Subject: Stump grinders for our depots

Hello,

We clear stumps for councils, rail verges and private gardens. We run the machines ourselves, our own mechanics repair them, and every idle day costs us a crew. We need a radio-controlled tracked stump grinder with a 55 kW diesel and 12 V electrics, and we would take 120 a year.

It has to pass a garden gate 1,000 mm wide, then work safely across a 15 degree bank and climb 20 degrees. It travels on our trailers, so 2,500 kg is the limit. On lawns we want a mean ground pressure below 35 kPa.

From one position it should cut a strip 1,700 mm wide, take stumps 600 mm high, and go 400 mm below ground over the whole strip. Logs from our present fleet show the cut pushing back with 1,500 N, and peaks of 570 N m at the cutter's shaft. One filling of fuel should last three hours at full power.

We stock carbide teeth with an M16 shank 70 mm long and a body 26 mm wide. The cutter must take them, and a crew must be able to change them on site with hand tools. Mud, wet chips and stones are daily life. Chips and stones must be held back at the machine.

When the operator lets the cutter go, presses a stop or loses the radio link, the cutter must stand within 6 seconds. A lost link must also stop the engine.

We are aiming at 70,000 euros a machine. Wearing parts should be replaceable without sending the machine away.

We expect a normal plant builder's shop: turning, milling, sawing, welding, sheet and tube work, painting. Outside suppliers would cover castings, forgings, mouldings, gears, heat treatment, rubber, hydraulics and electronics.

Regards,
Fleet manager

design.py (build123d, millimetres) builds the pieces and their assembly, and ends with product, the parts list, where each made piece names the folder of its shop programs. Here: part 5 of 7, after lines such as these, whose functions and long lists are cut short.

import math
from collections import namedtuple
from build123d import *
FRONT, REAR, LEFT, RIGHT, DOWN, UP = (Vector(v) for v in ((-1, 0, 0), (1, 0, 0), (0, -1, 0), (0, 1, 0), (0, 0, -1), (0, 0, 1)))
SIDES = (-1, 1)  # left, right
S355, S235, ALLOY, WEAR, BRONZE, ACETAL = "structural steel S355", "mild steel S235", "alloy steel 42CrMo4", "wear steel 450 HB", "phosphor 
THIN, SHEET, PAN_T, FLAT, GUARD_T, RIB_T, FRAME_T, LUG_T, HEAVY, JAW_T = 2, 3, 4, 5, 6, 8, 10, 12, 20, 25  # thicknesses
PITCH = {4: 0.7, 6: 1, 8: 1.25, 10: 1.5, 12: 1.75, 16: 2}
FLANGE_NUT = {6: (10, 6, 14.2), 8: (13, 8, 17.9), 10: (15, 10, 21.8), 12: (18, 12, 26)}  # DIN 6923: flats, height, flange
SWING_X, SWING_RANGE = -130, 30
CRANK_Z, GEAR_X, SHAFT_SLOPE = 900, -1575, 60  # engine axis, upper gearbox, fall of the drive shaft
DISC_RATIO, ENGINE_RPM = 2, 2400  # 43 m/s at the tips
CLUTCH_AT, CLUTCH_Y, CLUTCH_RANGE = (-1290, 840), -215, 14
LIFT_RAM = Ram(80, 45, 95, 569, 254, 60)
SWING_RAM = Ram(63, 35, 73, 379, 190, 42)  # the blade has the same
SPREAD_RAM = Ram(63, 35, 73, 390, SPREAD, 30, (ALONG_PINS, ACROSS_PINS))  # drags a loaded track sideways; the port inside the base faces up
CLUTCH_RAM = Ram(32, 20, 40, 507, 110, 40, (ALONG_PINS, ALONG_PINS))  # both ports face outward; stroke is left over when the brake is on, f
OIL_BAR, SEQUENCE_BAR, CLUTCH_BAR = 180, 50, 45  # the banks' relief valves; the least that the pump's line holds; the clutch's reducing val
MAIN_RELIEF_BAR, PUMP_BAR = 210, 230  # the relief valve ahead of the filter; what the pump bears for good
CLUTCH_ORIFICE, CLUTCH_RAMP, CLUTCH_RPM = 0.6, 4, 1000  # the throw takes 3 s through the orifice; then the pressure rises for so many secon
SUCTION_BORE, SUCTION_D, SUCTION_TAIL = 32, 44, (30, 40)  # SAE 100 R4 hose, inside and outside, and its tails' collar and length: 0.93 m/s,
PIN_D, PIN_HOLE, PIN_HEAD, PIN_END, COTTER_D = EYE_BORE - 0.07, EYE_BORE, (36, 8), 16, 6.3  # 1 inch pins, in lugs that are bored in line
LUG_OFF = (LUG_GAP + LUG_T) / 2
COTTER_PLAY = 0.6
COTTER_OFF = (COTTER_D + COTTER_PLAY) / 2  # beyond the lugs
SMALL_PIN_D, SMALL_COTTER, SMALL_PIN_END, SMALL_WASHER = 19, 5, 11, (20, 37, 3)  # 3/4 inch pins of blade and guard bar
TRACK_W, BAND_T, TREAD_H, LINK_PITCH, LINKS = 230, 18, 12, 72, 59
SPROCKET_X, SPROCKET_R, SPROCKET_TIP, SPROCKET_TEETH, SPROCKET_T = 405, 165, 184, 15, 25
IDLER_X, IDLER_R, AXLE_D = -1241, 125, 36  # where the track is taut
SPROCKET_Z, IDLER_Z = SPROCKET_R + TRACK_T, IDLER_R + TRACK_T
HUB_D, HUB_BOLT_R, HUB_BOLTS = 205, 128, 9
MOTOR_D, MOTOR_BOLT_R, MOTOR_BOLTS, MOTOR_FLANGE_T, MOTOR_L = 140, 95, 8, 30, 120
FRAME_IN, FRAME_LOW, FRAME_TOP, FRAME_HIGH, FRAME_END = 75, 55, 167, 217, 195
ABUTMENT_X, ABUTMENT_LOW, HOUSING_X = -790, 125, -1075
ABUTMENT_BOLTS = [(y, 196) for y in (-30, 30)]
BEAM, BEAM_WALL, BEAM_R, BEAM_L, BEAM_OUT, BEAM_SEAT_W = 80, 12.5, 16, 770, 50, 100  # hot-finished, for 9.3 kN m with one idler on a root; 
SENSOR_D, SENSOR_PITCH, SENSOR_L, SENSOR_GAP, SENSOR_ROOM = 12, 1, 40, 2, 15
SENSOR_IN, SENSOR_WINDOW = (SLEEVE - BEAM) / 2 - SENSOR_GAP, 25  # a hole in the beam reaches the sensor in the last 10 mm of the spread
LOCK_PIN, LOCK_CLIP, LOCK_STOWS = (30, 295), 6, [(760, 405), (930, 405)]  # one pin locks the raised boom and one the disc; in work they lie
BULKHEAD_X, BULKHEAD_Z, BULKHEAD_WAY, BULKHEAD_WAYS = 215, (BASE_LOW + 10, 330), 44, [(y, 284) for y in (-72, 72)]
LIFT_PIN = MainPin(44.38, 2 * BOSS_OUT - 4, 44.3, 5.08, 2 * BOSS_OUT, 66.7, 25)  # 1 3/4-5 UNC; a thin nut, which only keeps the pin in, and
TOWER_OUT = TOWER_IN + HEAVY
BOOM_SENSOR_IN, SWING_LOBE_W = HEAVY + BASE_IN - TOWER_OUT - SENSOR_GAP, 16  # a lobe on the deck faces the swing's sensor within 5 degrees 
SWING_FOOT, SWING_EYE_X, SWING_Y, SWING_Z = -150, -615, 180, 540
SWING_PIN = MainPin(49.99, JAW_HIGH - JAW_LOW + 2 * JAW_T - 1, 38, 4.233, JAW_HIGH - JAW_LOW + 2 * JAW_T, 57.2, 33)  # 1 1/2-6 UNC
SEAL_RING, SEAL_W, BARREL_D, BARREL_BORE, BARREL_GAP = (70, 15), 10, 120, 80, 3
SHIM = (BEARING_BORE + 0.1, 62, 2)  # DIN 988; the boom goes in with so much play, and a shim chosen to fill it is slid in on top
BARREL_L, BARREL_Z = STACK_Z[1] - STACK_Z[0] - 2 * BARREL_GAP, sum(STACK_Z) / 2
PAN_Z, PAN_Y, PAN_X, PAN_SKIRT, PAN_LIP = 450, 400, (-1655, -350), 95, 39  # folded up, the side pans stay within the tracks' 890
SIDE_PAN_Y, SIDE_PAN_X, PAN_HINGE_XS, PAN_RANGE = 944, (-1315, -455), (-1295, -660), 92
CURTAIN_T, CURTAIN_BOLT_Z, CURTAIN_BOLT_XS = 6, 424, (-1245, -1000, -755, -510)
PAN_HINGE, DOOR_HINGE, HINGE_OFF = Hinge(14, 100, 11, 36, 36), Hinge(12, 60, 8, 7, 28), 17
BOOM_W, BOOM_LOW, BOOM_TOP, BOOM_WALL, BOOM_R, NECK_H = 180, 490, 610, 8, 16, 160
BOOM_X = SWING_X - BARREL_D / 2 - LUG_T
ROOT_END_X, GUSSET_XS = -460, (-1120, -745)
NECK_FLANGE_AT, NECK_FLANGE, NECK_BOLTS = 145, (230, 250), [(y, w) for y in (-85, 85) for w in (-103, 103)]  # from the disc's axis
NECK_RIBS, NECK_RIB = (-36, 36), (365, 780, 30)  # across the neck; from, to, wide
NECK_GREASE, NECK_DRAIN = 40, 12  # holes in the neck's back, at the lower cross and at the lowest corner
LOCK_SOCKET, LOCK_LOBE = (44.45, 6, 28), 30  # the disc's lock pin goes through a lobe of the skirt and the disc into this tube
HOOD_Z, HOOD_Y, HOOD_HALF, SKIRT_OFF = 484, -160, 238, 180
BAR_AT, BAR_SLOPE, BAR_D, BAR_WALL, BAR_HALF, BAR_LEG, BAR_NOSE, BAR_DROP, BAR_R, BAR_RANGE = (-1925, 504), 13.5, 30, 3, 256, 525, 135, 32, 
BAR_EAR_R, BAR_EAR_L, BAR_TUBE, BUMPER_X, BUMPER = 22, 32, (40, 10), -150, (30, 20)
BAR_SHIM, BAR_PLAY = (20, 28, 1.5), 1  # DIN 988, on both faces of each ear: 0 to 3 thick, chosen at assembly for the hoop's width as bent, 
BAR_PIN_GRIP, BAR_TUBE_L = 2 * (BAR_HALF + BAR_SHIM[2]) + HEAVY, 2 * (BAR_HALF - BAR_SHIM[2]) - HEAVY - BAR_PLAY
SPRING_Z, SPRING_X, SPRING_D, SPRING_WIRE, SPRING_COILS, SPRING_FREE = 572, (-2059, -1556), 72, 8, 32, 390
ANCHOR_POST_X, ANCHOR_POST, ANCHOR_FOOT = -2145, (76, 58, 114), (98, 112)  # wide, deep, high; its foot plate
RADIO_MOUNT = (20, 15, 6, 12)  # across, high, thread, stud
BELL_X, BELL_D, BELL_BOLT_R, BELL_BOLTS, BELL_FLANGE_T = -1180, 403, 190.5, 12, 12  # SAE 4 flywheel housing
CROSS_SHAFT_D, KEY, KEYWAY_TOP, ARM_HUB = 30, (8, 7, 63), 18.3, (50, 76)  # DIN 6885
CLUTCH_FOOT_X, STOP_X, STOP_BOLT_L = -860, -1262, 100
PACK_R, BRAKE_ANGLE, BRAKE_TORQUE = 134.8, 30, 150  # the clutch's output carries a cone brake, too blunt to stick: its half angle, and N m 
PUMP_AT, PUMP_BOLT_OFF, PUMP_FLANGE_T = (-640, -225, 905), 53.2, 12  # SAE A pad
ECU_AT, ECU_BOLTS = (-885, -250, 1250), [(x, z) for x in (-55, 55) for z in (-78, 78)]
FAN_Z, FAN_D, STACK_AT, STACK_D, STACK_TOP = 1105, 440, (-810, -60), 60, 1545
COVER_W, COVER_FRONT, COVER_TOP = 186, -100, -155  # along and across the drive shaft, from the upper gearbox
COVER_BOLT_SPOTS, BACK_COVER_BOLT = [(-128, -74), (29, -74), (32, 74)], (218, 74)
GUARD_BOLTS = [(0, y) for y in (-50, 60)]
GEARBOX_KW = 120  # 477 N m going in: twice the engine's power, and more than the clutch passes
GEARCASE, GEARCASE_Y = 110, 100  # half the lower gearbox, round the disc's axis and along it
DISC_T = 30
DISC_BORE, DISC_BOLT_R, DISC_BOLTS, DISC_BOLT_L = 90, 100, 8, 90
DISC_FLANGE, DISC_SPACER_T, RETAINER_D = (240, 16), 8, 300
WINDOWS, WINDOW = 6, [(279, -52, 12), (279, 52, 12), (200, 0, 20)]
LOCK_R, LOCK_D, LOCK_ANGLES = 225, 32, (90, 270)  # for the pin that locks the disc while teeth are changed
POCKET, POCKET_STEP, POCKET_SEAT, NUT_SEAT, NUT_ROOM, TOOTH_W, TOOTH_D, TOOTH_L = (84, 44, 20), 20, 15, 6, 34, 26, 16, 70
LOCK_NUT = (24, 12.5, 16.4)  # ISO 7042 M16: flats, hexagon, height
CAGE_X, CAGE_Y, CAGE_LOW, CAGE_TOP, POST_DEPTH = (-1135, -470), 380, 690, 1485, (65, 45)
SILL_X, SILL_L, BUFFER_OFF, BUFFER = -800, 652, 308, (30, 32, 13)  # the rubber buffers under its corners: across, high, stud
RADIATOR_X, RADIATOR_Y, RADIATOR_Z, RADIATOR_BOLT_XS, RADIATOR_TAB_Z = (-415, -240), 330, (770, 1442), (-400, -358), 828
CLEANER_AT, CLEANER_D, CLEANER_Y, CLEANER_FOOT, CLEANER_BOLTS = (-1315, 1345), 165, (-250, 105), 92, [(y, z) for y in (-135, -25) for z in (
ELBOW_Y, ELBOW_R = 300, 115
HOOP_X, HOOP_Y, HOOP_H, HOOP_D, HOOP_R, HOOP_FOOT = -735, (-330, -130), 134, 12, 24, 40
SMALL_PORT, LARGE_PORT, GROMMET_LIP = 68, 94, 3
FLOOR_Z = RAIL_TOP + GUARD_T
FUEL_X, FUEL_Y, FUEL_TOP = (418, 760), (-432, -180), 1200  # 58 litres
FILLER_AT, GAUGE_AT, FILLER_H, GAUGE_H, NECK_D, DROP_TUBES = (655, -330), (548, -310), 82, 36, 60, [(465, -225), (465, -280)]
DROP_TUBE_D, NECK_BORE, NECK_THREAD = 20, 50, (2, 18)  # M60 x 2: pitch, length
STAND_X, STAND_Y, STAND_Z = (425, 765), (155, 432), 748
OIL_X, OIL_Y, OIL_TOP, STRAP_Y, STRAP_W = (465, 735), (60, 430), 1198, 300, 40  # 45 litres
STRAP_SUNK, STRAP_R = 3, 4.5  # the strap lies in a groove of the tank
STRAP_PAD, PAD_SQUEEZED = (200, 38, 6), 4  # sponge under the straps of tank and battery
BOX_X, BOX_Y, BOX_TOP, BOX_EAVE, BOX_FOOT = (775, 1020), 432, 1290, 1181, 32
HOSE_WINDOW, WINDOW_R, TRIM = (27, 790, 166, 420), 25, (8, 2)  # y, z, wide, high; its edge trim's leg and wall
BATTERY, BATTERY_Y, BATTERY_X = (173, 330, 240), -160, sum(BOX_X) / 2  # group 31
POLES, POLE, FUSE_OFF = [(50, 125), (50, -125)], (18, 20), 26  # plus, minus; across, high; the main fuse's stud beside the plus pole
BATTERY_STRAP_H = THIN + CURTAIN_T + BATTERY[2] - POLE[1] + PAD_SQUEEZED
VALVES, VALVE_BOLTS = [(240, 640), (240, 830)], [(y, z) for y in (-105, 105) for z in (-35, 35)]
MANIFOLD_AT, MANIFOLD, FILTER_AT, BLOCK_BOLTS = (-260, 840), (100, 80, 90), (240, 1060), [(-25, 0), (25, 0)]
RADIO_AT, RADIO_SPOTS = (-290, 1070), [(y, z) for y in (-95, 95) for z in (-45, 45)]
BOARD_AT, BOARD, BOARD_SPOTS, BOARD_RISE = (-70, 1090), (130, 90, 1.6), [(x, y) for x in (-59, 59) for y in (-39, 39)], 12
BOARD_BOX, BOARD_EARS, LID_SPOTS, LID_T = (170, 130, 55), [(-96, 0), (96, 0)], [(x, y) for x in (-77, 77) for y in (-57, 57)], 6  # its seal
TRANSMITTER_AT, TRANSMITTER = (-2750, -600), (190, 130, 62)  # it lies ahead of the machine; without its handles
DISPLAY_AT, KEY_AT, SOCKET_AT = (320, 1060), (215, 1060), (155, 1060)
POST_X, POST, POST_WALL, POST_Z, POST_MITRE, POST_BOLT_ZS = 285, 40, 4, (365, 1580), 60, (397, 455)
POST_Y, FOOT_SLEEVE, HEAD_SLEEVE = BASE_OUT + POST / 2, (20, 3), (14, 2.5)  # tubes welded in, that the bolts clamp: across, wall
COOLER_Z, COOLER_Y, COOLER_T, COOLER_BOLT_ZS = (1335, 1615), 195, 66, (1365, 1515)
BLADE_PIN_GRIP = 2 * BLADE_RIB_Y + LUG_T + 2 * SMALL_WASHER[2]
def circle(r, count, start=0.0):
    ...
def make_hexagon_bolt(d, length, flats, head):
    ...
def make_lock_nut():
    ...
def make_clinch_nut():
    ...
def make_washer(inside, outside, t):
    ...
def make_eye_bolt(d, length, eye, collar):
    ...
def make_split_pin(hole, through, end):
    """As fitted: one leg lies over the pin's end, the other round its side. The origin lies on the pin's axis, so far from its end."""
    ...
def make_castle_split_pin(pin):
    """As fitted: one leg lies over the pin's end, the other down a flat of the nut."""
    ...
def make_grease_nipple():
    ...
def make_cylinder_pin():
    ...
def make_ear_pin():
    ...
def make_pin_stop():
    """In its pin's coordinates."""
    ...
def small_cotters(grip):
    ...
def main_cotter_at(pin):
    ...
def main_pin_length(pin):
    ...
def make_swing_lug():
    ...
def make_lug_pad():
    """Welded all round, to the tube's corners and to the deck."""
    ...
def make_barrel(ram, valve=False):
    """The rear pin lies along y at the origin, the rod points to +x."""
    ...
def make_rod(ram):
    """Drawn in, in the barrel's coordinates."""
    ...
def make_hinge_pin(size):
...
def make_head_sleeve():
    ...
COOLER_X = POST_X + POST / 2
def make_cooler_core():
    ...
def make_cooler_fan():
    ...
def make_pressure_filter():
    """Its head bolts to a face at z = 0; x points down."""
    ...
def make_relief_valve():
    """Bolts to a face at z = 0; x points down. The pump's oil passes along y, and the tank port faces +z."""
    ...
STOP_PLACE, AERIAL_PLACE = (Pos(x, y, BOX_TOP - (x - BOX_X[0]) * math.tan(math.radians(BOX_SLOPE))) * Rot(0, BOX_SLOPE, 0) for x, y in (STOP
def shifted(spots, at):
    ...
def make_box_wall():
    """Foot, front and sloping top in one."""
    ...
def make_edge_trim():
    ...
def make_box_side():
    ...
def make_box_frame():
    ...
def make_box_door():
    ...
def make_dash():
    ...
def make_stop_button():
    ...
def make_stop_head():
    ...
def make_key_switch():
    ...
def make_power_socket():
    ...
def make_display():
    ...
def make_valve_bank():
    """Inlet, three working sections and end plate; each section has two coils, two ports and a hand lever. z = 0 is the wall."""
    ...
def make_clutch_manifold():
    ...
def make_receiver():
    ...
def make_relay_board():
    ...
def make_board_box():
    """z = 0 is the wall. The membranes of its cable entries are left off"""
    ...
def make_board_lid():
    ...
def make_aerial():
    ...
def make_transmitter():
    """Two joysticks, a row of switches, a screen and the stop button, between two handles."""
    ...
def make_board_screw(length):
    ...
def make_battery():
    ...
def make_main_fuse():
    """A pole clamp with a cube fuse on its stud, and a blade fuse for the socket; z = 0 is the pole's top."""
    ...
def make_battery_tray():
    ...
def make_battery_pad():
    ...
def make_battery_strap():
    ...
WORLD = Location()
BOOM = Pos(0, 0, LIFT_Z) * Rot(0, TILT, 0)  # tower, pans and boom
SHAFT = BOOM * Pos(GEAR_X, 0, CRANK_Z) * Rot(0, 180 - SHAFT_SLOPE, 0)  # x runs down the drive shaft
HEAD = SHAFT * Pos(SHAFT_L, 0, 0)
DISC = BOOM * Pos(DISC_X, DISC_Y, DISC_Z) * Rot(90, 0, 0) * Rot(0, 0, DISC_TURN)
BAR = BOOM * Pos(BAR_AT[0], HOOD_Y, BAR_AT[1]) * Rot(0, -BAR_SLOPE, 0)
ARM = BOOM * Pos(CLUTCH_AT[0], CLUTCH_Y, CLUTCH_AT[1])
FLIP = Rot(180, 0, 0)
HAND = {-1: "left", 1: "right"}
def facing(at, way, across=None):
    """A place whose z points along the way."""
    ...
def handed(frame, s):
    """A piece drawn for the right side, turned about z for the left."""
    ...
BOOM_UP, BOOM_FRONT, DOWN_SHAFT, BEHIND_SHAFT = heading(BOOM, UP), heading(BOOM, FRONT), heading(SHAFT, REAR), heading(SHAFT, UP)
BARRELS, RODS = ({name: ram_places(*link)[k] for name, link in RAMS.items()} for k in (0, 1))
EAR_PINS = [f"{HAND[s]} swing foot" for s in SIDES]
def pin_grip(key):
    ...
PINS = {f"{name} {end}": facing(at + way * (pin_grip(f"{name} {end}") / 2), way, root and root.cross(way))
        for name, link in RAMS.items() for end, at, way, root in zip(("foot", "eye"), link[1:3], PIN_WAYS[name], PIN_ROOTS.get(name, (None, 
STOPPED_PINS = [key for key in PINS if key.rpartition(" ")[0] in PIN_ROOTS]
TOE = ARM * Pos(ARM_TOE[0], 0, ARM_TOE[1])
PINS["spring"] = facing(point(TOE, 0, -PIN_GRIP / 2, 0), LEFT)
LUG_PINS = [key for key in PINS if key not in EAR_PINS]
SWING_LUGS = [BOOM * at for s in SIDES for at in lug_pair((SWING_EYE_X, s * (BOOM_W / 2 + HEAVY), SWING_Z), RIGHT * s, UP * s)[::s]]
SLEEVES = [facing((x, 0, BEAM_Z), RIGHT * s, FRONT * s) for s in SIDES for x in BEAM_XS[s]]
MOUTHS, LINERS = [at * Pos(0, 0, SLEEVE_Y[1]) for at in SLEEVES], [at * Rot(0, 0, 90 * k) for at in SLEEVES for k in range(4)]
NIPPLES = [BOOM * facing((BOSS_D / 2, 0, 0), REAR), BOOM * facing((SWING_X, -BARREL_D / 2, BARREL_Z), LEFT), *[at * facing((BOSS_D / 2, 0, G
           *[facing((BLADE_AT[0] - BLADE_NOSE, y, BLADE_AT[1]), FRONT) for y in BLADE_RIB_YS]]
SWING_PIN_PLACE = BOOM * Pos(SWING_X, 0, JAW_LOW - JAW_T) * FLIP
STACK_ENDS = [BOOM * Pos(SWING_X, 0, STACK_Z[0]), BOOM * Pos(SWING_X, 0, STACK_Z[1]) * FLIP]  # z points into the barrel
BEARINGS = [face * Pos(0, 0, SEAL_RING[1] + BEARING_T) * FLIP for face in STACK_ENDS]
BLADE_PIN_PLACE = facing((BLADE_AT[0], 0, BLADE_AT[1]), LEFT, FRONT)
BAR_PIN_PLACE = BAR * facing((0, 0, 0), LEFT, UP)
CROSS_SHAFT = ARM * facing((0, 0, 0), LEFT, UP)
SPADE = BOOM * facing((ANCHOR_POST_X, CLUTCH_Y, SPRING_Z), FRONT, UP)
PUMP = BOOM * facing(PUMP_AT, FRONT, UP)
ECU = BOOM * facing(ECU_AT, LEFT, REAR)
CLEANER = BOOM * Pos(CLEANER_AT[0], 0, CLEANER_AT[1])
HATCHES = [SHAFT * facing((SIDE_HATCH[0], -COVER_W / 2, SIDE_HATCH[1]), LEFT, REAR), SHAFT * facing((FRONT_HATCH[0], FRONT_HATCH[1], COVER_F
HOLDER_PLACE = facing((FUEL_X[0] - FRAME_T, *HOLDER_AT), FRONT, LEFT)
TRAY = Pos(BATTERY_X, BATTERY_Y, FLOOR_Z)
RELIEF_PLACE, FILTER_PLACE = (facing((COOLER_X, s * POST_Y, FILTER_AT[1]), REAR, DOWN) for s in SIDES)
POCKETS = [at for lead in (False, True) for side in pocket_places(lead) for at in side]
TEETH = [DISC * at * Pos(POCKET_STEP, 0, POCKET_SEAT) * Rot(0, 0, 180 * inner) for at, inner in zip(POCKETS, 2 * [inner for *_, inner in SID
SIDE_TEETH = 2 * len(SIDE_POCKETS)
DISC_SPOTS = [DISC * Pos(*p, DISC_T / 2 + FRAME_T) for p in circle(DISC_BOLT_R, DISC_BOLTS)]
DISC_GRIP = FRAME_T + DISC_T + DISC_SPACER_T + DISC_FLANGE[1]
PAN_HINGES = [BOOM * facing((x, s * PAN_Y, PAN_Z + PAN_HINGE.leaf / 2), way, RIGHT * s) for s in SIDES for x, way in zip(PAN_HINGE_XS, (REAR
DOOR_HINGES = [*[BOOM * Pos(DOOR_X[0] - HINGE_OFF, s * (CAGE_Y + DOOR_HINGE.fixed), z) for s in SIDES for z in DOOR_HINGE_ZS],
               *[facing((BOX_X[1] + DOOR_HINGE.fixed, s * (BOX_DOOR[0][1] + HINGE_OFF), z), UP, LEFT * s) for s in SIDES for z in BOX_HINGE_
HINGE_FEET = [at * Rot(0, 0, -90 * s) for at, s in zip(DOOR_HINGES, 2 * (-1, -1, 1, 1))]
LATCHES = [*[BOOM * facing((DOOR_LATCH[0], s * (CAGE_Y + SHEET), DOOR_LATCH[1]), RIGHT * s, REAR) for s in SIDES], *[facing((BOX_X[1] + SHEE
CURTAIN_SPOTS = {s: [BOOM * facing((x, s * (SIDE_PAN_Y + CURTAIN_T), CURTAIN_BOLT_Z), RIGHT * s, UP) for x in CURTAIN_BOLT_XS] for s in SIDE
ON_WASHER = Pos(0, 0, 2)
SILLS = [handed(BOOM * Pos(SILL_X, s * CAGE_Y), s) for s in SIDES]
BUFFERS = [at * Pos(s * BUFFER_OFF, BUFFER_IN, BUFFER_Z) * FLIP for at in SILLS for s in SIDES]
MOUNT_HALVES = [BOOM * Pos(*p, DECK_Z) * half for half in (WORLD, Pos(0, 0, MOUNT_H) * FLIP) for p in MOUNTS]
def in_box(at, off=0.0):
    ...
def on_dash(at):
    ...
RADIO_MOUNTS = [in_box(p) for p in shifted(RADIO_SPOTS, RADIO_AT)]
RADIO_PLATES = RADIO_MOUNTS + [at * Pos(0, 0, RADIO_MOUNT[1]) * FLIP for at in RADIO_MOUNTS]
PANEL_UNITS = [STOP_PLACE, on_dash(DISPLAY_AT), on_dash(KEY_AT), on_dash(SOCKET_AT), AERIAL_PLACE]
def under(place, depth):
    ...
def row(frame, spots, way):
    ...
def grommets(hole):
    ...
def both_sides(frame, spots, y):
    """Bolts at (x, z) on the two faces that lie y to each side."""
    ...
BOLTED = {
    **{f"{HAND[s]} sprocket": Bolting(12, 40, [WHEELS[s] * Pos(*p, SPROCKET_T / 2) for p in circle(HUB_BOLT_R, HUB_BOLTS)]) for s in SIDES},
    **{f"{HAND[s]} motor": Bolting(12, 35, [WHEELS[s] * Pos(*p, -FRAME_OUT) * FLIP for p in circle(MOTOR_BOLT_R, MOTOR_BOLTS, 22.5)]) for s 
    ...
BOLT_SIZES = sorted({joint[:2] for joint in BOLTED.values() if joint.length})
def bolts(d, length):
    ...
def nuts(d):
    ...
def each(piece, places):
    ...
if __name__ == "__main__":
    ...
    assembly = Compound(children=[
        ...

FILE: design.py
        under(SWING_PIN_PLACE, main_cotter_at(SWING_PIN)) * make_castle_split_pin(SWING_PIN),  # Swing split pin-1
        *each(make_bearing_cup(), BEARINGS),  # Bearing cup
        *each(make_bearing_cone(), BEARINGS),  # Bearing cone
        *each(make_seal_ring(), STACK_ENDS),  # Seal ring
        STACK_ENDS[1] * FLIP * make_washer(*SHIM),  # Swing shim-1
        *each(make_grease_seal(), [face * Pos(0, 0, BARREL_GAP) for face in STACK_ENDS]),  # Grease seal
        BOOM * Pos(SWING_X, 0, BARREL_Z) * make_bearing_sleeve(),  # Bearing sleeve-1
        *each(make_grease_nipple(), NIPPLES),  # Grease nipple

        BOOM * make_middle_pan(),  # Middle pan-1
        *each(make_pan_rib(), [BOOM * Pos(x, 0, PAN_Z - PAN_T) for x in PAN_HINGE_XS]),  # Pan rib
        *each(make_pan_arm(), [BOOM * Pos(0, s * (TOWER_OUT + LUG_T / 2)) for s in SIDES]),  # Pan arm
        BOOM * make_left_pan(),  # Left pan-1
        BOOM * make_right_pan(),  # Right pan-1
        *each(make_hinge_pin(PAN_HINGE), [at * Rot(0, 0, 180) for at in PAN_HINGES]),  # Pan hinge pin
        *each(make_hinge_socket(PAN_HINGE), PAN_HINGES),  # Pan hinge socket
        *each(make_inner_curtain(), [BOOM * Pos(0, s * (PAN_Y + CURTAIN_T / 2)) for s in SIDES]),  # Inner curtain
        *each(make_curtain_strap(), [BOOM * Pos(0, s * (PAN_Y + CURTAIN_T + SHEET / 2)) for s in SIDES]),  # Curtain strap
        BOOM * Pos(0, -SIDE_PAN_Y) * make_left_curtain(),  # Left curtain-1
        BOOM * Pos(0, SIDE_PAN_Y) * make_right_curtain(),  # Right curtain-1
        *each(make_washer(8.4, 30, 2), [at for s in SIDES for at in CURTAIN_SPOTS[s]]),  # Curtain washer
        *each(make_eye_bolt(8, 25, 20, 20), [at * ON_WASHER for s in SIDES for at in CURTAIN_SPOTS[s][:2]]),  # Cord eye

        BOOM * Pos(0, 0, (BOOM_LOW + BOOM_TOP) / 2) * make_boom_tube(),  # Boom tube-1
        *each(make_lug_pad(), [BOOM * Pos(SWING_EYE_X, s * (BOOM_W + HEAVY) / 2, (BOOM_LOW + BOOM_TOP) / 2) for s in SIDES]),  # Lug pad
        *each(make_swing_lug(), SWING_LUGS),  # Swing lug
        BOOM * Pos(BOOM_X, 0) * make_boom_end(),  # Boom end-1
        BOOM * Pos(0, 0, BOOM_TOP) * make_deck(),  # Deck-1
        BOOM * Pos(0, 0, BOOM_LOW - LUG_T) * make_root_plate(),  # Root plate-1
        BOOM * Pos(SWING_X, 0, BARREL_Z) * make_swing_barrel(),  # Swing barrel-1
        *each(make_deck_gusset(), [handed(BOOM * Pos(x, s * BOOM_W / 2, BOOM_TOP), s) for s in SIDES for x in GUSSET_XS]),  # Deck gusset
        SHAFT * make_neck_tube(),  # Neck tube-1
        SHAFT * Pos(NECK_END, 0) * make_neck_flange(),  # Neck flange-1
        *each(make_neck_rib(), [SHAFT * Pos(0, BOOM_W / 2, w) for w in NECK_RIBS]),  # Neck rib
        SHAFT * Pos(NECK_HOLES[NECK_GREASE], 0, NECK_H / 2) * make_neck_plug(),  # Neck plug-1
        HEAD * facing((-LOCK_R, -(BOOM_W + LOCK_SOCKET[2]) / 2, 0), LEFT) * make_lock_socket(),  # Lock socket-1
        BOOM * Pos(0, 0, BOOM_TOP) * make_nose_plate(),  # Nose plate-1
        BOOM * make_hood(),  # Hood-1
        BOOM * Pos(0, HOOD_Y - SKIRT_OFF) * make_hood_skirt(),  # Hood skirt-1
        BOOM * Pos(0, HOOD_Y + SKIRT_OFF) * make_hood_cheek(),  # Hood cheek-1
        BOOM * Pos(0, HOOD_Y - SKIRT_OFF + GUARD_T / 2) * make_wheel_catch(),  # Wheel catch-1
        BAR_PIN_PLACE * make_bar_tube(),  # Bar tube-1
        *each(make_bumper_tab(), [handed(BAR * Pos(BUMPER_X, 0, -BAR_D / 2 - BUMPER[1] - FRAME_T / 2), s) for s in SIDES]),  # Bumper tab
        *each(make_bumper(), [BAR * Pos(BUMPER_X, s * BAR_HALF, -BAR_D / 2 - BUMPER[1]) for s in SIDES]),  # Bumper
        BAR * make_guard_bar(),  # Guard bar-1
        *each(make_bar_ear(), [BAR * Pos(0, s * BAR_HALF) for s in SIDES]),  # Bar ear
        BAR_PIN_PLACE * make_bar_pin(),  # Bar pin-1
        *each(make_washer(*BAR_SHIM), [at for y in (BAR_TUBE_L / 2, BAR_HALF + HEAVY / 2) for at in both_sides(BAR, [(0, 0)], y)]),  # Bar shim
        BOOM * Pos(ANCHOR_POST_X + ANCHOR_POST[1] / 2, CLUTCH_Y, HOOD_Z) * make_anchor_foot(),  # Anchor foot-1
        BOOM * Pos(ANCHOR_POST_X, CLUTCH_Y, HOOD_Z + GUARD_T) * make_spring_anchor(),  # Spring anchor-1
        BOOM * Pos(STOP_X, CLUTCH_STOP[0]) * make_stop_post(),  # Stop post-1

        *each(make_engine_mount_plate(), MOUNT_HALVES),  # Engine mount plate
        *each(make_engine_mount_rubber(), MOUNT_HALVES),  # Engine mount rubber
        BOOM * make_engine(),  # Engine-1
        BOOM * make_crankshaft(),  # Crankshaft-1
        ECU * make_engine_controller(),  # Engine controller-1
        PUMP * make_pump(),  # Pump-1
        BOOM * make_clutch_housing(),  # Clutch housing-1
        BOOM * make_clutch_shaft(),  # Clutch shaft-1
        BOOM * make_brake_cup(),  # Brake cup-1
        BOOM * make_brake_lining(),  # Brake lining-1
        CROSS_SHAFT * make_cross_shaft(),  # Cross shaft-1
        CROSS_SHAFT * make_key(),  # Key-1
        CROSS_SHAFT * Pos(0, 0, -ARM_HUB[1] / 2) * make_arm_hub(),  # Arm hub-1
        CROSS_SHAFT * facing((0, ARM_HUB[0] / 2, 0), RIGHT) * make_set_screw(),  # Set screw-1
        *each(make_clutch_arm(), [ARM * Pos(0, s * LUG_OFF) for s in SIDES]),  # Clutch arm
        TOE * make_spring_link(),  # Spring link-1
        SPADE * make_spade_bolt(),  # Spade bolt-1
        BOOM * facing((SPRING_X[0], CLUTCH_Y, SPRING_Z), REAR, RIGHT) * make_clutch_spring(),  # Clutch spring-1
        SHAFT * make_upper_gearcase(),  # Upper gearcase-1
        SHAFT * make_upper_input(),  # Upper input-1
        SHAFT * make_upper_output(),  # Upper output-1
        SHAFT * make_drive_shaft(),  # Drive shaft-1

        SHAFT * make_slip_yoke(),  # Slip yoke-1
        HEAD * make_lower_gearcase(),  # Lower gearcase-1
        HEAD * make_lower_input(),  # Lower input-1
        DISC * make_lower_output(),  # Lower output-1
        HEAD * make_gearbox_guard(),  # Gearbox guard-1
        SHAFT * make_shaft_cover(),  # Shaft cover-1
        SHAFT * Pos(0, COVER_W / 2) * make_shaft_cover_side(),  # Shaft cover side-1
        SHAFT * make_back_cover(),  # Back cover-1
        HATCHES[0] * make_side_hatch(),  # Side hatch-1
        HATCHES[1] * make_front_hatch(),  # Front hatch-1

        DISC * make_disc(),  # Disc-1
        DISC * Pos(0, 0, -DISC_T / 2 - DISC_SPACER_T) * make_disc_spacer(),  # Disc spacer-1
        DISC * Pos(0, 0, DISC_T / 2) * make_disc_retainer(),  # Disc retainer-1
        DISC * Pos(0, 0, DISC_T / 2 + FRAME_T) * make_dust_cover(),  # Dust cover-1
        *each(make_hexagon_bolt(16, DISC_BOLT_L, 24, 10), DISC_SPOTS),  # Disc bolt
        *each(make_pocket(), [DISC * at for at in POCKETS]),  # Pocket
        *each(make_side_tooth(), TEETH[:SIDE_TEETH]),  # Side tooth
        *each(make_left_lead_tooth(), TEETH[SIDE_TEETH:-WINDOWS]),  # Left lead tooth
        *each(make_right_lead_tooth(), TEETH[-WINDOWS:]),  # Right lead tooth
        *each(make_lock_nut(), [under(at, POCKET_SEAT + DISC_T + NUT_SEAT) for at in TEETH] + [under(at, DISC_GRIP) for at in DISC_SPOTS]),  # Lock nut

        BOOM * make_front_wall(),  # Front wall-1
        BOOM * make_rear_wall(),  # Rear wall-1
        *each(make_grommet(LARGE_PORT), grommets(LARGE_PORT)),  # Large grommet
        *each(make_grommet(SMALL_PORT), grommets(SMALL_PORT)),  # Small grommet
        BOOM * make_roof(),  # Roof-1
        BOOM * Pos(HOOP_X, 0, CAGE_TOP) * make_hoop_foot(),  # Hoop foot-1
        BOOM * Pos(HOOP_X, 0, CAGE_TOP + GUARD_T) * make_roof_hoop(),  # Roof hoop-1
        BOOM * Pos(*STACK_AT, STACK_TOP) * make_rain_cap(),  # Rain cap-1
        *each(make_sill(), SILLS),  # Sill
        *each(make_sill_stiffener(), SILLS),  # Sill stiffener
        *each(make_cage_buffer(), BUFFERS),  # Cage buffer
        *each(make_cage_door(), [BOOM * Pos(0, s * (CAGE_Y + SHEET / 2)) for s in SIDES]),  # Cage door
        *each(make_hinge_pin(DOOR_HINGE), HINGE_FEET),  # Door hinge pin
        *each(make_hinge_socket(DOOR_HINGE), DOOR_HINGES),  # Door hinge socket
        *each(make_latch_body(), LATCHES),  # Latch body
        *each(make_latch_handle(), LATCHES),  # Latch handle
        *each(make_latch_cam(), LATCHES),  # Latch cam
        *each(make_panel_nut(), LATCHES + PANEL_UNITS),  # Panel nut
        BOOM * make_radiator(),  # Radiator-1
        *each(make_radiator_tab(), [BOOM * facing(at, way, REAR) for at, way in radiator_bolts()]),  # Radiator tab
        CLEANER * make_air_cleaner(),  # Air cleaner-1
        BOOM * Pos(0, 0, CLEANER_AT[1]) * make_cleaner_bracket(),  # Cleaner bracket-1
        BOOM * Pos(0, 0, CLEANER_AT[1]) * make_intake_elbow(),  # Intake elbow-1
        *each(make_hose_clamp(), [CLEANER * facing((0, CLEANER_Y[1] + 50, 0), RIGHT, UP), BOOM * facing((INLET_X - 14, ELBOW_Y, CLEANER_AT[1]), REAR, UP)]),  # Hose clamp

        WORLD * make_floor(),  # Floor-1
        Pos(0, 0, FLOOR_Z) * make_fuel_tank_base(),  # Fuel tank base-1
        WORLD * make_fuel_tank_shell(),  # Fuel tank shell-1
        WORLD * make_fuel_tank_top(),  # Fuel tank top-1
        Pos(*FILLER_AT, FUEL_TOP) * make_filler_neck(),  # Filler neck-1
        Pos(*GAUGE_AT, FUEL_TOP) * make_gauge_neck(),  # Gauge neck-1
        Pos(*FILLER_AT, FUEL_TOP + FILLER_H) * make_tank_cap(90, 34),  # Filler cap-1
        Pos(*GAUGE_AT, FUEL_TOP + GAUGE_H) * make_tank_cap(76, 32),  # Fuel gauge-1
        *each(make_drop_tube(), [Pos(*p, FUEL_TOP) for p in DROP_TUBES]),  # Drop tube
        HOLDER_PLACE * make_holder_rail(),  # Holder rail-1
        HOLDER_PLACE * make_manual_holder(),  # Manual holder-1
        WORLD * make_tank_stand(),  # Tank stand-1
        Pos(0, STAND_Y[0]) * make_tank_stand_leg(),  # Tank stand leg-1
        WORLD * make_oil_tank(),  # Oil tank-1
        Pos(0, STRAP_Y, STAND_Z) * make_tank_strap(),  # Tank strap-1
        *each(make_cooler_post(), [Pos(POST_X, s * POST_Y) for s in SIDES]),  # Cooler post
        *each(make_foot_sleeve(), both_sides(WORLD, [(POST_X, z) for z in POST_BOLT_ZS], POST_Y)),  # Foot sleeve
        *each(make_head_sleeve(), row(WORLD, [(POST_X, s * POST_Y, z) for s in SIDES for z in POST_HOLE_ZS], REAR)),  # Head sleeve
        WORLD * make_cooler_core(),  # Cooler core-1
        WORLD * make_cooler_fan(),  # Cooler fan-1
        FILTER_PLACE * make_pressure_filter(),  # Pressure filter-1
        RELIEF_PLACE * make_relief_valve(),  # Relief valve-1

        WORLD * make_box_wall(),  # Box wall-1
        in_box(HOSE_WINDOW[:2], -SHEET / 2) * make_edge_trim(),  # Edge trim-1
        *each(make_box_side(), [Pos(0, s * (BOX_Y - SHEET / 2)) for s in SIDES]),  # Box side
        WORLD * make_box_frame(),  # Box frame-1
        *each(make_box_door(), [handed(Pos(BOX_X[1] + SHEET / 2, 0), s) for s in SIDES]),  # Box door
        WORLD * make_dash(),  # Dash-1
        STOP_PLACE * make_stop_button(),  # Stop button-1
        STOP_PLACE * make_stop_head(),  # Stop head-1
        on_dash(DISPLAY_AT) * make_display(),  # Display-1
        on_dash(KEY_AT) * make_key_switch(),  # Key switch-1
        on_dash(SOCKET_AT) * make_power_socket(),  # Power socket-1
        *each(make_valve_bank(), [in_box(at) for at in VALVES]),  # Valve bank
        in_box(MANIFOLD_AT) * make_clutch_manifold(),  # Clutch manifold-1
        *each(make_mount_plate(RADIO_MOUNT), RADIO_PLATES),  # Radio mount plate
        *each(make_mount_rubber(RADIO_MOUNT), RADIO_MOUNTS),  # Radio mount rubber
        in_box(RADIO_AT, RADIO_MOUNT[1]) * make_receiver(),  # Receiver-1
        AERIAL_PLACE * make_aerial(),  # Aerial-1
        Pos(*TRANSMITTER_AT) * make_transmitter(),  # Transmitter-1
        in_box(BOARD_AT) * make_board_box(),  # Board box-1
        in_box(BOARD_AT, BOARD_BOX[2]) * make_board_lid(),  # Board lid-1
        *each(make_board_screw(16), [in_box(p, BOARD_BOX[2] + LID_T) for p in shifted(LID_SPOTS, BOARD_AT)]),  # Lid screw
        in_box(BOARD_AT, BOARD_RISE) * make_relay_board(),  # Relay board-1
        *each(make_board_screw(8), [in_box(p, BOARD_RISE + BOARD[2]) for p in shifted(BOARD_SPOTS, BOARD_AT)]),  # Board screw
        TRAY * make_battery_tray(),  # Battery tray-1
        TRAY * Pos(0, 0, THIN) * make_battery_pad(),  # Battery pad-1
        TRAY * Pos(0, 0, THIN + CURTAIN_T) * make_battery(),  # Battery-1
        TRAY * Pos(*POLES[0], THIN + CURTAIN_T + BATTERY[2]) * make_main_fuse(),  # Main fuse-1
        TRAY * make_battery_strap(),  # Battery strap-1
        *each(make_strap_pad(), [TRAY * Pos(0, 0, BATTERY_STRAP_H) * Rot(0, 0, 90), Pos(sum(OIL_X) / 2, STRAP_Y, OIL_TOP - STRAP_SUNK + PAD_SQUEEZED)]),  # Strap pad

        BARRELS["lift"] * make_barrel(LIFT_RAM, valve=True),  # Lift barrel-1
        RODS["lift"] * make_rod(LIFT_RAM),  # Lift rod-1
        *each(make_barrel(SWING_RAM), [BARRELS[name] for name in ("left swing", "right swing", "blade")]),  # Ram barrel
        *each(make_rod(SWING_RAM), [RODS[name] for name in ("left swing", "right swing", "blade")]),  # Ram rod
        BARRELS["clutch"] * make_barrel(CLUTCH_RAM),  # Clutch barrel-1
        RODS["clutch"] * make_rod(CLUTCH_RAM),  # Clutch rod-1
        *each(make_barrel(SPREAD_RAM), [BARRELS[f"{HAND[s]} spread"] for s in SIDES]),  # Spread barrel
        *each(make_rod(SPREAD_RAM), [RODS[f"{HAND[s]} spread"] * Rot(-90, 0, 0) for s in SIDES]),  # Spread rod
        *each(make_cylinder_pin(), [PINS[key] for key in LUG_PINS]),  # Cylinder pin
        *each(make_ear_pin(), [PINS[key] for key in EAR_PINS]),  # Ear pin
        *each(make_pin_stop(), [PINS[key] for key in STOPPED_PINS]),  # Pin stop
        *each(make_split_pin(COTTER_D, PIN_D, PIN_END - COTTER_OFF), [under(at, pin_grip(key) + COTTER_OFF) for key, at in PINS.items()]),  # Split pin
        *each(make_split_pin(SMALL_COTTER, SMALL_PIN_D, SMALL_PIN_END - (SMALL_COTTER + COTTER_PLAY) / 2), [at * end * Pos(0, 0, small_cotters(grip)[1]) for at, grip in ((BLADE_PIN_PLACE, BLADE_PIN_GRIP), (BAR_PIN_PLACE, BAR_PIN_GRIP)) for end in (FLIP, WORLD)]),  # Small split pin

        *bolts(6, 12),  # Bolt M6x12
        *bolts(6, 16),  # Bolt M6x16
        *bolts(8, 16),  # Bolt M8x16
        *bolts(8, 20),  # Bolt M8x20
        *bolts(8, 25),  # Bolt M8x25
        *bolts(8, 55),  # Bolt M8x55
        *bolts(10, 16),  # Bolt M10x16
        *bolts(10, 20),  # Bolt M10x20
        *bolts(10, 25),  # Bolt M10x25
        *bolts(10, 30),  # Bolt M10x30
        *bolts(10, 35),  # Bolt M10x35
        *bolts(12, 20),  # Bolt M12x20
        *bolts(12, 25),  # Bolt M12x25
        *bolts(12, 30),  # Bolt M12x30
        *bolts(12, 35),  # Bolt M12x35
        *bolts(12, 40),  # Bolt M12x40
        *bolts(12, 60),  # Bolt M12x60
        *bolts(12, 90),  # Bolt M12x90
        *bolts(12, 100),  # Bolt M12x100
        *bolts(16, 30),  # Bolt M16x30
        *bolts(16, 40),  # Bolt M16x40
        *each(make_clinch_nut(), [under(at, sheets * SHEET) for key, sheets in (("back cover", 2), ("hatches", 2), ("roof", 2), ("door stops", 1)) for at in BOLTED[key].places]),  # Clinch nut
        *nuts(6),  # Nut M6
        *nuts(8),  # Nut M8
        *nuts(10),  # Nut M10
        *nuts(12),  # Nut M12
    ])

    # ============================================================ what each piece is
    BLACK, RED, ZINC, RUBBER, PLASTIC, METAL = "black paint", "#d0202c paint", "zinc steel", "black rubber", "black plastic", "aluminium"

    def made(material, finish, *names, **more):
        return {name: {"folder": name.lower().replace(" ", "_"), "material": material, "finish": finish, **more} for name in names}

    def bought(sold_as, material, finish, kilos, threads=()):
        return {"bought": sold_as, "material": material, "finish": finish, "grams": round(1000 * kilos, 1), "threads": list(threads)}

    def thread(d, spots, way, depth, male=False, pitch=None):
        return [{"male": male, "d": d, "pitch": pitch or PITCH[d], "from": Vector(p), "to": Vector(p) + way * depth} for p in spots]

    def main_thread(pin):
        return thread(pin.thread, [(0, 0, -main_pin_length(pin))], UP, main_pin_length(pin) - pin.grip - 2, True, pin.pitch)

    def cylinder(barrel, rod, ram, kilos, more=""):
        sold_as = f"hydraulic cylinder {ram.bore}/{ram.rod} x {ram.stroke}, bronze-bushed eyes with grease nipples for 25.4 mm pins, {OIL_BAR} bar{more}"
        return {barrel: bought(sold_as, "steel", BLACK, 0.6 * kilos), rod: bought(sold_as, "steel, hard chromed", "chrome", 0.4 * kilos)}

    def unit(sold_as, **parts):
        return {name.replace("_", " "): bought(sold_as, *part) for name, part in parts.items()}

    def rubber_mount(kind, mount, kilos):
        sold_as = f"rubber buffer mount {mount[0]} x {mount[1]} M{mount[2]}, two studs {mount[3]} mm"
        return {f"{kind} mount plate": bought(sold_as, "zinc steel", ZINC, 0.28 * kilos, thread(mount[2], [ORIGIN], DOWN, mount[3], True)), f"{kind} mount rubber": bought(sold_as, "rubber, 55 shore a", RUBBER, 0.44 * kilos)}

    ORIGIN = (0, 0, 0)
    PANEL_THREAD = thread(22, [(0, 0, -0.5)], DOWN, 12.5, True, 1.5)
    CAP_THREAD = thread(NECK_D, [ORIGIN], DOWN, 14, pitch=NECK_THREAD[0])
    pieces = {
        **made(S355, BLACK, "Left base side", "Right base side", "Bulkhead", "Lift anchor", "Floor bearer", "Sleeve", "Pivot boss", "Short lug", "Long lug", "Inner frame plate", "Outer frame plate", "Abutment", "Frame top",
               "Spring housing top", "Slide beam", "Beam cap", "Skid post", "Blade rib", "Blade end rib", "Blade horn", "Tower side", "Tower back", "Tower web", "Tower jaw", "Tower tube", "Swing ear", "Pan arm", "Boom tube", "Boom end", "Deck",
               "Root plate", "Swing barrel", "Deck gusset", "Neck tube", "Neck flange", "Neck rib", "Nose plate", "Hood skirt", "Hood cheek", "Wheel catch", "Bar tube", "Bumper tab", "Stop post", "Arm hub", "Clutch arm", "Spring link",
               "Disc", "Disc spacer", "Disc retainer", "Dust cover", "Cooler post", "Liner stop", "Keeper pad", "Liner keeper", "Blade tube", "Middle pan", "Pan rib", "Left pan", "Right pan", "Roof hoop",
               "Motor cheek", "Beam seat", "Pin stop", "Lock socket", "Belly plate", "Base top", "Skid guide", "Lug pad", "Swing lug", "Tower tie", "Blade"),
        **made(S235, BLACK, "Base cover", "Skid", "Curtain strap", "Hood", "Spring anchor", "Gearbox guard", "Shaft cover", "Shaft cover side", "Back cover", "Side hatch", "Front hatch",
               "Front wall", "Rear wall", "Roof", "Hoop foot", "Sill", "Sill stiffener", "Cage door", "Radiator tab", "Cleaner bracket", "Floor", "Fuel tank base", "Fuel tank shell", "Fuel tank top", "Tank stand", "Tank stand leg", "Tank strap",
               "Box wall", "Box side", "Box frame", "Box door", "Dash", "Battery tray", "Battery strap", "Holder rail", "Foot sleeve", "Head sleeve", "Left motor rib", "Right motor rib", "Motor keel", "Anchor foot"),
        **made(S235, ZINC, "Liner shim"),
        **made(S235, BLACK, "Filler neck", threads=thread(NECK_D, [(0, 0, FILLER_H)], DOWN, NECK_THREAD[1], True, NECK_THREAD[0])),
        **made(S235, BLACK, "Gauge neck", threads=thread(NECK_D, [(0, 0, GAUGE_H)], DOWN, NECK_THREAD[1], True, NECK_THREAD[0])),
        **made(S235, RED, "Guard bar", "Bar ear"),
        **made(WEAR, BLACK, "Sprocket", "Wear bar"),
        **made(ALLOY, "blackened steel", "Pocket"),
        **made(ALLOY, ZINC, "Cylinder pin", "Ear pin", "Blade pin", "Bar pin"),
        **made(ALLOY, "blackened steel", "Lift pin", threads=main_thread(LIFT_PIN)),
        **made(ALLOY, "blackened steel", "Swing pin", threads=main_thread(SWING_PIN)),
        **made(ALLOY, "blackened steel", "Seal ring", "Bearing sleeve"),
        **made(BRONZE, "bronze", "Short bush", "Long bush", "Blade bush"),
        **made(ACETAL, PLASTIC, "Liner"),
        **made("rubber", "#3a3a3c rubber", "Left curtain", "Right curtain", "Inner curtain", "Battery pad"),
        **made("spring steel", BLACK, "Clutch spring"),
        **made("FR4", "green", "Relay board"),

        "Track": bought(f"rubber track {TRACK_W} x {LINK_PITCH} x {LINKS}, steel cords and cores", "rubber", "#333335 rubber", 62),
        "Beam plug": bought(f"tube end plug with tapered head, for tube {BEAM} x {BEAM} x {BEAM_WALL}", "PA6", PLASTIC, 0.06),
        "Lashing ring": bought("weld-on lashing ring, 2 t", "forged steel", BLACK, 0.4),
        "Lock pin": bought(f"hitch pin {LOCK_PIN[0]} x {LOCK_PIN[1]} with ring handle, heat treated", "steel", ZINC, 1.8),
        "Lock clip": bought("R-clip 6 mm, for 26 to 32 mm pin, DIN11024, zinc-plated", "spring steel", ZINC, 0.06),
        **unit("final drive: piston motor with automatic two-speed shift, planetary gearbox, spring brake and face seals, 1.8 kN m",
               Track_motor=("cast iron", BLACK, 17, thread(12, [(*p, -FRAME_IN) for p in circle(MOTOR_BOLT_R, MOTOR_BOLTS, 22.5)], UP, MOTOR_FLANGE_T)),
               Track_hub=("cast iron", BLACK, 18, thread(12, [(*p, -SPROCKET_T / 2) for p in circle(HUB_BOLT_R, HUB_BOLTS)], DOWN, 18.5))),
        **unit("track roller 90 mm, sealed, oil filled", Roller=("hardened steel", BLACK, 3.1), Roller_axle=("steel", BLACK, 1.2, [t for s in SIDES for t in thread(12, [(0, 0, s * FRAME_IN)], DOWN * s, 28)])),
        **unit("front idler 250 mm with fork, recoil spring and grease tensioner", Idler=("cast steel", BLACK, 11),
               Tensioner=("steel", BLACK, 13, thread(10, [(ABUTMENT_X - IDLER_X, y, z - IDLER_Z) for y, z in ABUTMENT_BOLTS], FRONT, 20))),
        **cylinder("Lift barrel", "Lift rod", LIFT_RAM, 20, ", dual counterbalance valve"),
        **cylinder("Ram barrel", "Ram rod", SWING_RAM, 7.4),
        **cylinder("Clutch barrel", "Clutch rod", CLUTCH_RAM, 4.2),
        **cylinder("Spread barrel", "Spread rod", SPREAD_RAM, 8.2),
        **unit("taper roller bearing 33210, 50 x 90 x 32", Bearing_cup=("bearing steel 100Cr6", "ground steel", 0.31), Bearing_cone=("bearing steel 100Cr6", "ground steel", 0.55)),
        "Grease seal": bought("rotary shaft seal 70 x 90 x 10, type A, nbr", "rubber NBR", RUBBER, 0.02),
        "Grease nipple": bought("grease nipple DIN 71412 A M6", "steel", ZINC, 0.003, thread(6, [ORIGIN], DOWN, 5, True)),
        **{name: bought(f"inductive proximity sensor M12 x 1 with lock nut, 4 mm range, PNP {rests}, 12 V", "brass", "chrome", 0.03, thread(SENSOR_D, [ORIGIN], DOWN, deep, True, SENSOR_PITCH))
           for name, rests, deep in (("Proximity sensor", "NC", SENSOR_IN), ("Boom sensor", "NO", BOOM_SENSOR_IN))},
        **unit("diesel engine, four cylinders, 2.5 l, turbocharged, 55 kW, 300 N m, with starter, 12 V 90 A alternator, catalyst, heat shield and fan",
               Engine=("cast iron", "#2c2e32 paint", 240, [*thread(10, [(BELL_X, y, CRANK_Z + z) for y, z in BELL_SPOTS], REAR, 24), *thread(10, [(PUMP_AT[0], *p) for p in PUMP_SPOTS], REAR, 24),
                                                          *thread(6, [(ECU_AT[0] + x, ECU_AT[1], ECU_AT[2] + z) for x, z in ECU_BOLTS], RIGHT, 18)]),
               Crankshaft=("steel", "steel", 55)),
        "Engine controller": bought("engine control unit 12 V", "aluminium", METAL, 1.2),
        "Pump": bought(f"gear pump 19 cm3, SAE A, 45 l/min at {ENGINE_RPM} rpm, {PUMP_BAR} bar, with inlet elbow for {SUCTION_BORE} mm bore hose", "aluminium", METAL, 7.5),
        "Radiator": bought("radiator with charge air cooler, cowl and guard", "aluminium", BLACK, 40, [t for at, way in radiator_bolts() for t in thread(10, [at + REAR * x for x in RADIATOR_BOLT_XS], -way, 20)]),
        "Air cleaner": bought("air cleaner 6.5 inch with pre-cleaner and bands", "PP", PLASTIC, 3, thread(8, [(CLEANER_FOOT, *p) for p in CLEANER_BOLTS], FRONT, 18)),
        "Intake elbow": bought("intake elbow 76 mm, 90 degrees, with rubber cuffs", "aluminium", METAL, 0.5),
        "Hose clamp": bought("worm drive hose clip 70-90 x 12", "stainless steel 304", "stainless steel", 0.035),
        "Large grommet": bought(f"open grommet for a {LARGE_PORT} mm hole in {SHEET} mm sheet", "rubber EPDM", RUBBER, 0.018),
        "Small grommet": bought(f"open grommet for a {SMALL_PORT} mm hole in {SHEET} mm sheet", "rubber EPDM", RUBBER, 0.013),
        "Bulkhead grommet": bought(f"open grommet for a {BULKHEAD_WAY} mm hole in {HEAVY} mm plate", "rubber EPDM", RUBBER, 0.018),
        "Rain cap": bought("exhaust rain cap 60 mm with clamp", "steel", "#b9835a paint", 0.4),
        **unit("half of a captive two-piece rubber mount 65 x 20 with washer and tube, M12, 1500 N/mm a pair", Engine_mount_plate=("zinc steel", ZINC, 0.1), Engine_mount_rubber=("rubber, 70 shore a", RUBBER, 0.08)),
        **rubber_mount("Radio", RADIO_MOUNT, 0.016),
        **unit(f"dry clutch power take-off, SAE 4, 10 inch, 450 N m, with output brake {BRAKE_TORQUE} N m worked by the release fork",
               Clutch_housing=("cast iron", BLACK, 27), Clutch_shaft=("steel", "steel", 20), Cross_shaft=("steel", "steel", 3.1),
               Brake_cup=("ductile iron", "steel", 5.7), Brake_lining=("moulded friction lining", "#4a3f36 plastic", 0.24)),

        **unit(f"bevel gearbox 120 degrees, 1:1, {GEARBOX_KW} kW at {ENGINE_RPM} rpm, carburised spiral gears, taper rollers, oil bath",
               Upper_gearcase=("cast iron", BLACK, 24, [*thread(10, upper_flange_spots(), -INPUT_WAY, 18), *[t for s in SIDES for t in thread(12, [(u, s * (COVER_W / 2 - SHEET), w) for u, w in COVER_BOLT_SPOTS], LEFT * s, 22)]]),
               Upper_input=("hardened steel", "steel", 4.5), Upper_output=("hardened steel", "steel", 4)),
        **unit(f"telescopic universal joint shaft, coated slip splines with {2 * PLUNGE} mm of plunge, 1 3/8 inch six-spline clamp yokes, 700 N m", Drive_shaft=("steel", BLACK, 6.5), Slip_yoke=("steel", BLACK, 5.5)),
        "Neck plug": bought(f"blind grommet for a {NECK_GREASE} mm hole in {BOOM_WALL} mm plate", "rubber EPDM", RUBBER, 0.015),
        **unit(f"bevel gearbox 90 degrees, {DISC_RATIO}:1, {GEARBOX_KW} kW at {ENGINE_RPM} rpm, carburised spiral gears, flanged output on taper rollers, oil bath",
               Lower_gearcase=("cast iron", BLACK, 44, [*thread(16, [(-NECK_FLANGE_AT, *p) for p in NECK_BOLTS], REAR, 22), *[t for s in SIDES for t in thread(12, [(u, y, s * GEARCASE) for u, y in GUARD_BOLTS], DOWN * s, 20)]]),
               Lower_input=("hardened steel", "steel", 3.3), Lower_output=("hardened steel", "steel", 14)),
        **{name: bought(f"carbide stump cutter tooth, {kind}, M16 shank", "forged steel, carbide tip", "#55565a paint", kilos, thread(TOOTH_D, [(0, 0, -TOOTH_L)], UP, 32, True))
           for name, kind, kilos in (("Side tooth", "side", 0.33), ("Left lead tooth", "lead, left", 0.42), ("Right lead tooth", "lead, right", 0.42))},
        "Bumper": bought("rubber bump stop 30 x 20 M8", "rubber", RUBBER, 0.03, thread(8, [ORIGIN], DOWN, 10, True)),
        "Cage buffer": bought(f"conical rubber buffer {BUFFER[0]} x {BUFFER[1]} M8", "rubber", "#6b6c70 rubber", 0.035, thread(8, [ORIGIN], DOWN, BUFFER[2], True)),
        "Key": bought("parallel key DIN 6885 A 8 x 7 x 63", "steel", "steel", 0.027),
        "Spade bolt": bought("spade bolt M12 x 150", "steel", ZINC, 0.15, thread(12, [(0, 0, 55)], DOWN, 100, True)),
        **unit("weld-on flag hinge 14 x 100", Pan_hinge_pin=(S235, BLACK, 0.185), Pan_hinge_socket=(S235, BLACK, 0.157)),
        **unit("weld-on lift-off flag hinge 12 x 60", Door_hinge_pin=(S235, BLACK, 0.034), Door_hinge_socket=(S235, BLACK, 0.055)),
        **unit("quarter-turn latch with T handle, 22 mm", Latch_body=("zinc", "chrome", 0.05, PANEL_THREAD), Latch_handle=("zinc", "chrome", 0.12), Latch_cam=("steel", ZINC, 0.04)),
        "Panel nut": bought("panel nut M22 x 1.5", "steel", ZINC, 0.008, thread(22, [(0, 0, -SHEET)], DOWN, 4, pitch=1.5)),
        "Cord eye": bought("eye bolt M8 x 25", "steel", ZINC, 0.036, thread(8, [ORIGIN], DOWN, 25, True)),
        "Curtain washer": bought("penny washer M8 x 30 x 2", "steel", ZINC, 0.01),

        "Filler cap": bought("vented diesel tank cap M60 x 2", "PA6", "#77787c plastic", 0.1, CAP_THREAD),
        "Fuel gauge": bought("screw-on fuel gauge M60 x 2", "PA6", PLASTIC, 0.15, CAP_THREAD),
        "Drop tube": bought("fuel drop tube with weld-in bung, 1/2 to 3/8 NPT", S235, BLACK, 0.45),
        "Manual holder": bought("weatherproof manual holder", "HDPE", PLASTIC, 0.5),
        "Oil tank": bought("hydraulic tank 45 l with 100 l/min strainer, shut-off valve and tail for 32 mm bore hose, return filter, breather and sight gauge, filled", "HDPE", PLASTIC, 46),
        **unit("oil cooler with thermostat and fan 12 V 120 W", Cooler_core=("aluminium", METAL, 7, thread(8, [(COOLER_X, s * POST_Y, z) for s in SIDES for z in COOLER_BOLT_ZS], REAR, 20)), Cooler_fan=("PP", "#2f6fb5 plastic", 2.5)),
        "Pressure filter": bought("hydraulic pressure filter 10 micron with 6 bar bypass, 250 bar", "cast iron", BLACK, 4.5, thread(8, [(*p, 0) for p in BLOCK_BOLTS], UP, 20)),
        "Relief valve": bought(f"in-line pressure relief valve with tank port, 80 l/min, set to {MAIN_RELIEF_BAR} bar", "steel", BLACK, 1.6, thread(8, [(*p, 0) for p in BLOCK_BOLTS], UP, 20)),
        "Valve bank": bought("open-centre valve bank, three proportional sections with hand levers, relief valve, tank port and carry-over port, coils 12 V 1.5 A", "cast iron", "#45474c paint", 15, thread(8, [(*p, 0) for p in VALVE_BOLTS], UP, 20)),
        "Clutch manifold": bought(f"in-line clutch manifold 60 l/min: externally drained sequence valve {SEQUENCE_BAR} bar, proportional reducing valve 0 to {CLUTCH_BAR} bar that drains when off, "
                                  f"{CLUTCH_ORIFICE} mm orifice with free return, coil 12 V 1.5 A",
                                  "aluminium", METAL, 2.6, thread(8, [(*p, 0) for p in BLOCK_BOLTS], UP, 20)),
        "Receiver": bought(f"radio receiver with monitored stop relay, proportional valve drivers, load control and four sensor inputs, 12 V 10 A; clutch ramp {CLUTCH_RAMP} s, under {CLUTCH_RPM} rpm only", "PA6", "#d8b322 plastic", 1.2),
        "Aerial": bought("low-profile through-hole aerial for a 22 mm hole, IP67, with coaxial lead", "ABS", PLASTIC, 0.12, PANEL_THREAD),
        "Transmitter": bought("radio transmitter with two joysticks, switches, screen, stop button and its own battery", "PA6", PLASTIC, 1.3),
        "Board box": bought("enclosure 170 x 130 x 55, IP66, with membrane cable entries and M4 inserts", "PC", "#b9bcc0 plastic", 0.24,
                            thread(4, [(*p, BOARD_BOX[2]) for p in LID_SPOTS], DOWN, 14) + thread(4, [(*p, BOARD_RISE) for p in BOARD_SPOTS], DOWN, 9)),
        "Board lid": bought("lid 170 x 130 with foamed-in gasket, for the IP66 enclosure", "PC", "#b9bcc0 plastic", 0.13),
        "Battery": bought("lead-acid starter battery 12 V 100 Ah, group 31", "PP", PLASTIC, 26),
        "Main fuse": bought("battery pole clamp with cube fuse 30 A and blade fuse 10 A, 58 V", "brass", PLASTIC, 0.16),
        "Strap pad": bought("self-adhesive EPDM sponge strip 38 x 6, 200 long", "foam", RUBBER, 0.007),
        "Edge trim": bought(f"rubber edge trim, U section for {SHEET} mm sheet", "rubber EPDM", RUBBER, 0.06),
        **unit("latching mushroom stop switch for a 22 mm hole, two NC contacts 12 V 6 A", Stop_button=("PA6", PLASTIC, 0.045, PANEL_THREAD), Stop_head=("PA6", "red plastic", 0.014)),
        "Key switch": bought("ignition key switch 22 mm, 12 V 10 A", "zinc", "chrome", 0.08, PANEL_THREAD),
        "Power socket": bought("12 V 10 A panel socket 22 mm", "PA6", PLASTIC, 0.03, PANEL_THREAD),
        "Display": bought("engine display, CAN, 12 V 3 W", "PC", PLASTIC, 0.3, PANEL_THREAD),

        "Lift nut": bought("thin castle nut 1 3/4-5 UNC", "steel", "blackened steel", 0.36, thread(LIFT_PIN.thread, [ORIGIN], UP, LIFT_PIN.nut, pitch=LIFT_PIN.pitch)),
        "Swing nut": bought("castle nut 1 1/2-6 UNC", "steel", ZINC, 0.37, thread(SWING_PIN.thread, [ORIGIN], UP, SWING_PIN.nut, pitch=SWING_PIN.pitch)),
        "Lift washer": bought("washer 45 x 80 x 4", "steel", "blackened steel", 0.1),
        "Blade washer": bought("washer 20 x 37 x 3", "steel", ZINC, 0.018),
        "Swing shim": bought("shim ring 50 x 62 x 2, steel, DIN 988", "steel", "steel", 0.016),
        "Bar shim": bought("shim ring 20 x 28 x 1.5, steel, DIN 988", "steel", ZINC, 0.0035),
        "Swing washer": bought("washer 39 x 80 x 4", "steel", ZINC, 0.12),
        **{name: {**bought(f"opened split pin ISO1234 {size}", "mild steel", ZINC, kilos), "set": True}
           for name, size, kilos in (("Lift split pin", "8 x 90", 0.034), ("Swing split pin", "8 x 80", 0.03), ("Split pin", "6.3 x 50", 0.012), ("Small split pin", "5 x 32", 0.005))},
        "Disc bolt": {"bought": f"ISO4017 M16x{DISC_BOLT_L}", "finish": "blackened steel"},
        "Lock nut": bought("all-metal prevailing torque nut M16, class 10, ISO 7042", "steel, class 10", "blackened steel", 0.036, thread(16, [ORIGIN], UP, LOCK_NUT[2])),
        "Set screw": {"bought": "ISO4026 M8x10"},  # fitted with thread locker
        "Clinch nut": {"bought": "CLINCH M6"},
        "Lid screw": {"bought": "ISO7045 M4x16"},
        "Board screw": {"bought": "ISO7045 M4x8"},
        **{f"Bolt M{d}x{length}": bought(f"serrated hex flange bolt M{d} x {length}, class 8.8, zinc plated, DIN 6921", "steel, class 8.8", ZINC, 6e-6 * d * d * (length + 3 * d), thread(d, [(0, 0, -2 * PITCH[d])], DOWN, length - 2 * PITCH[d], True))
           for d, length in BOLT_SIZES},
        **{f"Nut M{d}": bought(f"serrated flange nut M{d}, class 8, zinc plated, DIN 6923", "steel, class 8", ZINC, 1.25e-5 * d ** 3, thread(d, [ORIGIN], UP, FLANGE_NUT[d][1])) for d in FLANGE_NUT},
    }

    # ============================================================ order of assembly; each step also names the body and the joins
    bodies, joins = {"chassis": []}, []

    def n(piece, *numbers):
        return [f"{piece}-{k}" for k in numbers or (1,)]

    def count(piece, first, many):
        return [f"{piece}-{k}" for k in range(first, first + many)]

    def move(names, way, travel):
        if isinstance(way, list):
            return {"put": names, "path": way}
        return {"put": names, "from": way, "travel": travel} if way is not None else {"put": names}

    def put(body, names, way=None, travel=100, **joined):
        """body: one for all, or one for each copy. joined: weld, press or clamp, and the copies that each of them is joined to."""
        for name, owner in zip(names, body if isinstance(body, list) else [body] * len(names)):
            bodies.setdefault(owner, []).append(name)
            joins.extend([name, other, kind] for kind, others in joined.items() for other in others)
        return move(names, way, travel)

    def group(name, path, *steps):
        return [{"group": name, "steps": list(steps)}, {"put": [f"@{name}"], "path": path}]

    def fasteners(key):
        """The bolts and the nuts of a joint."""
        joint, before = BOLTED[key], list(BOLTED.values())[:list(BOLTED).index(key)]
        return (count(f"Bolt M{joint.d}x{joint.length}", 1 + sum(len(j.places) for j in before if j[:2] == joint[:2]), len(joint.places) * bool(joint.length)),
                count(f"Nut M{joint.d}", 1 + sum(len(j.places) for j in before if j.d == joint.d and j.grip), len(joint.places) * bool(joint.grip)))

    def fasten(body, key, bolt_way=None, nut_way=None):
        """Bolts, then nuts, a step for each way in. Where that way turns a corner, bolt_way or nut_way gives the rest of it from the bolt's position."""
        joint, steps = BOLTED[key], []
        for names, travel, rest in zip(fasteners(key), (joint.length + 2, -(joint.length - joint.grip + 2 if joint.length else 26)), (bolt_way, nut_way)):
            paths = [[tuple(round(v, 4) for v in leg) for leg in (at.z_axis.direction * travel, *(rest(at.position) if rest else ()))] for at in joint.places]
            steps += [put(body, [name for name, own in zip(names, paths) if own == path], path) for k, path in enumerate(paths) if names and path not in paths[:k]]
        return steps

    def outward(at):
        return [RIGHT * math.copysign(800, at.Y)]

    def radially(at):
        off = at - SHAFT.position
        return [(off - BOOM_FRONT * off.dot(BOOM_FRONT)).normalized() * 300]

    def pin(body, key):
        at, (piece, keys) = PINS[key], ("Ear pin", EAR_PINS) if key in EAR_PINS else ("Cylinder pin", LUG_PINS)
        return [put(body, n(piece, keys.index(key) + 1), at.z_axis.direction, pin_grip(key) + PIN_END + 2), put(body, n("Split pin", list(PINS).index(key) + 1), at.x_axis.direction, 60)]

    def pin_stop(body, key, lug):
        return put(body, n("Pin stop", STOPPED_PINS.index(key) + 1), PINS[key].z_axis.direction, 20, weld=lug)

    def line_sleeve(k):
        """Four strips are locked together, and go in with their shims."""
        return group(f"liner {k + 1}", [SLEEVES[k].z_axis.direction * 450],
                     *[put("chassis", n(piece, j + 1), LINERS[j].y_axis.direction, 30) for piece in ("Liner", "Liner shim") for j in (4 * k + 2, 4 * k + 1, 4 * k + 3, 4 * k)])

    def fit_ram(name, barrel, rod, path, on, moves, **swung):
        return [{**put([f"{name} barrel", f"{name} rod"], barrel + rod, path), **swung}, *pin(on, f"{name} foot"), *pin(moves, f"{name} eye")]

    def hang_door(door, leaf, k):
        """The door with its hinge halves and latch goes down onto its two pins."""
        out, hinge_at, latch = LATCHES[k - 1].z_axis.direction, DOOR_HINGES[2 * k - 1], f"{door} latch"
        return group(door, [hinge_at.z_axis.direction * 25, hinge_at.x_axis.direction * -10, out * 100],
                     put(door, leaf),
                     put(door, count("Door hinge socket", 2 * k - 1, 2), out, 30, weld=leaf),
                     put([door, latch], n("Latch body", k) + n("Latch handle", k), out, 40),
                     put(door, n("Panel nut", k), -out, 30),
                     put(latch, n("Latch cam", k), -out, 30))
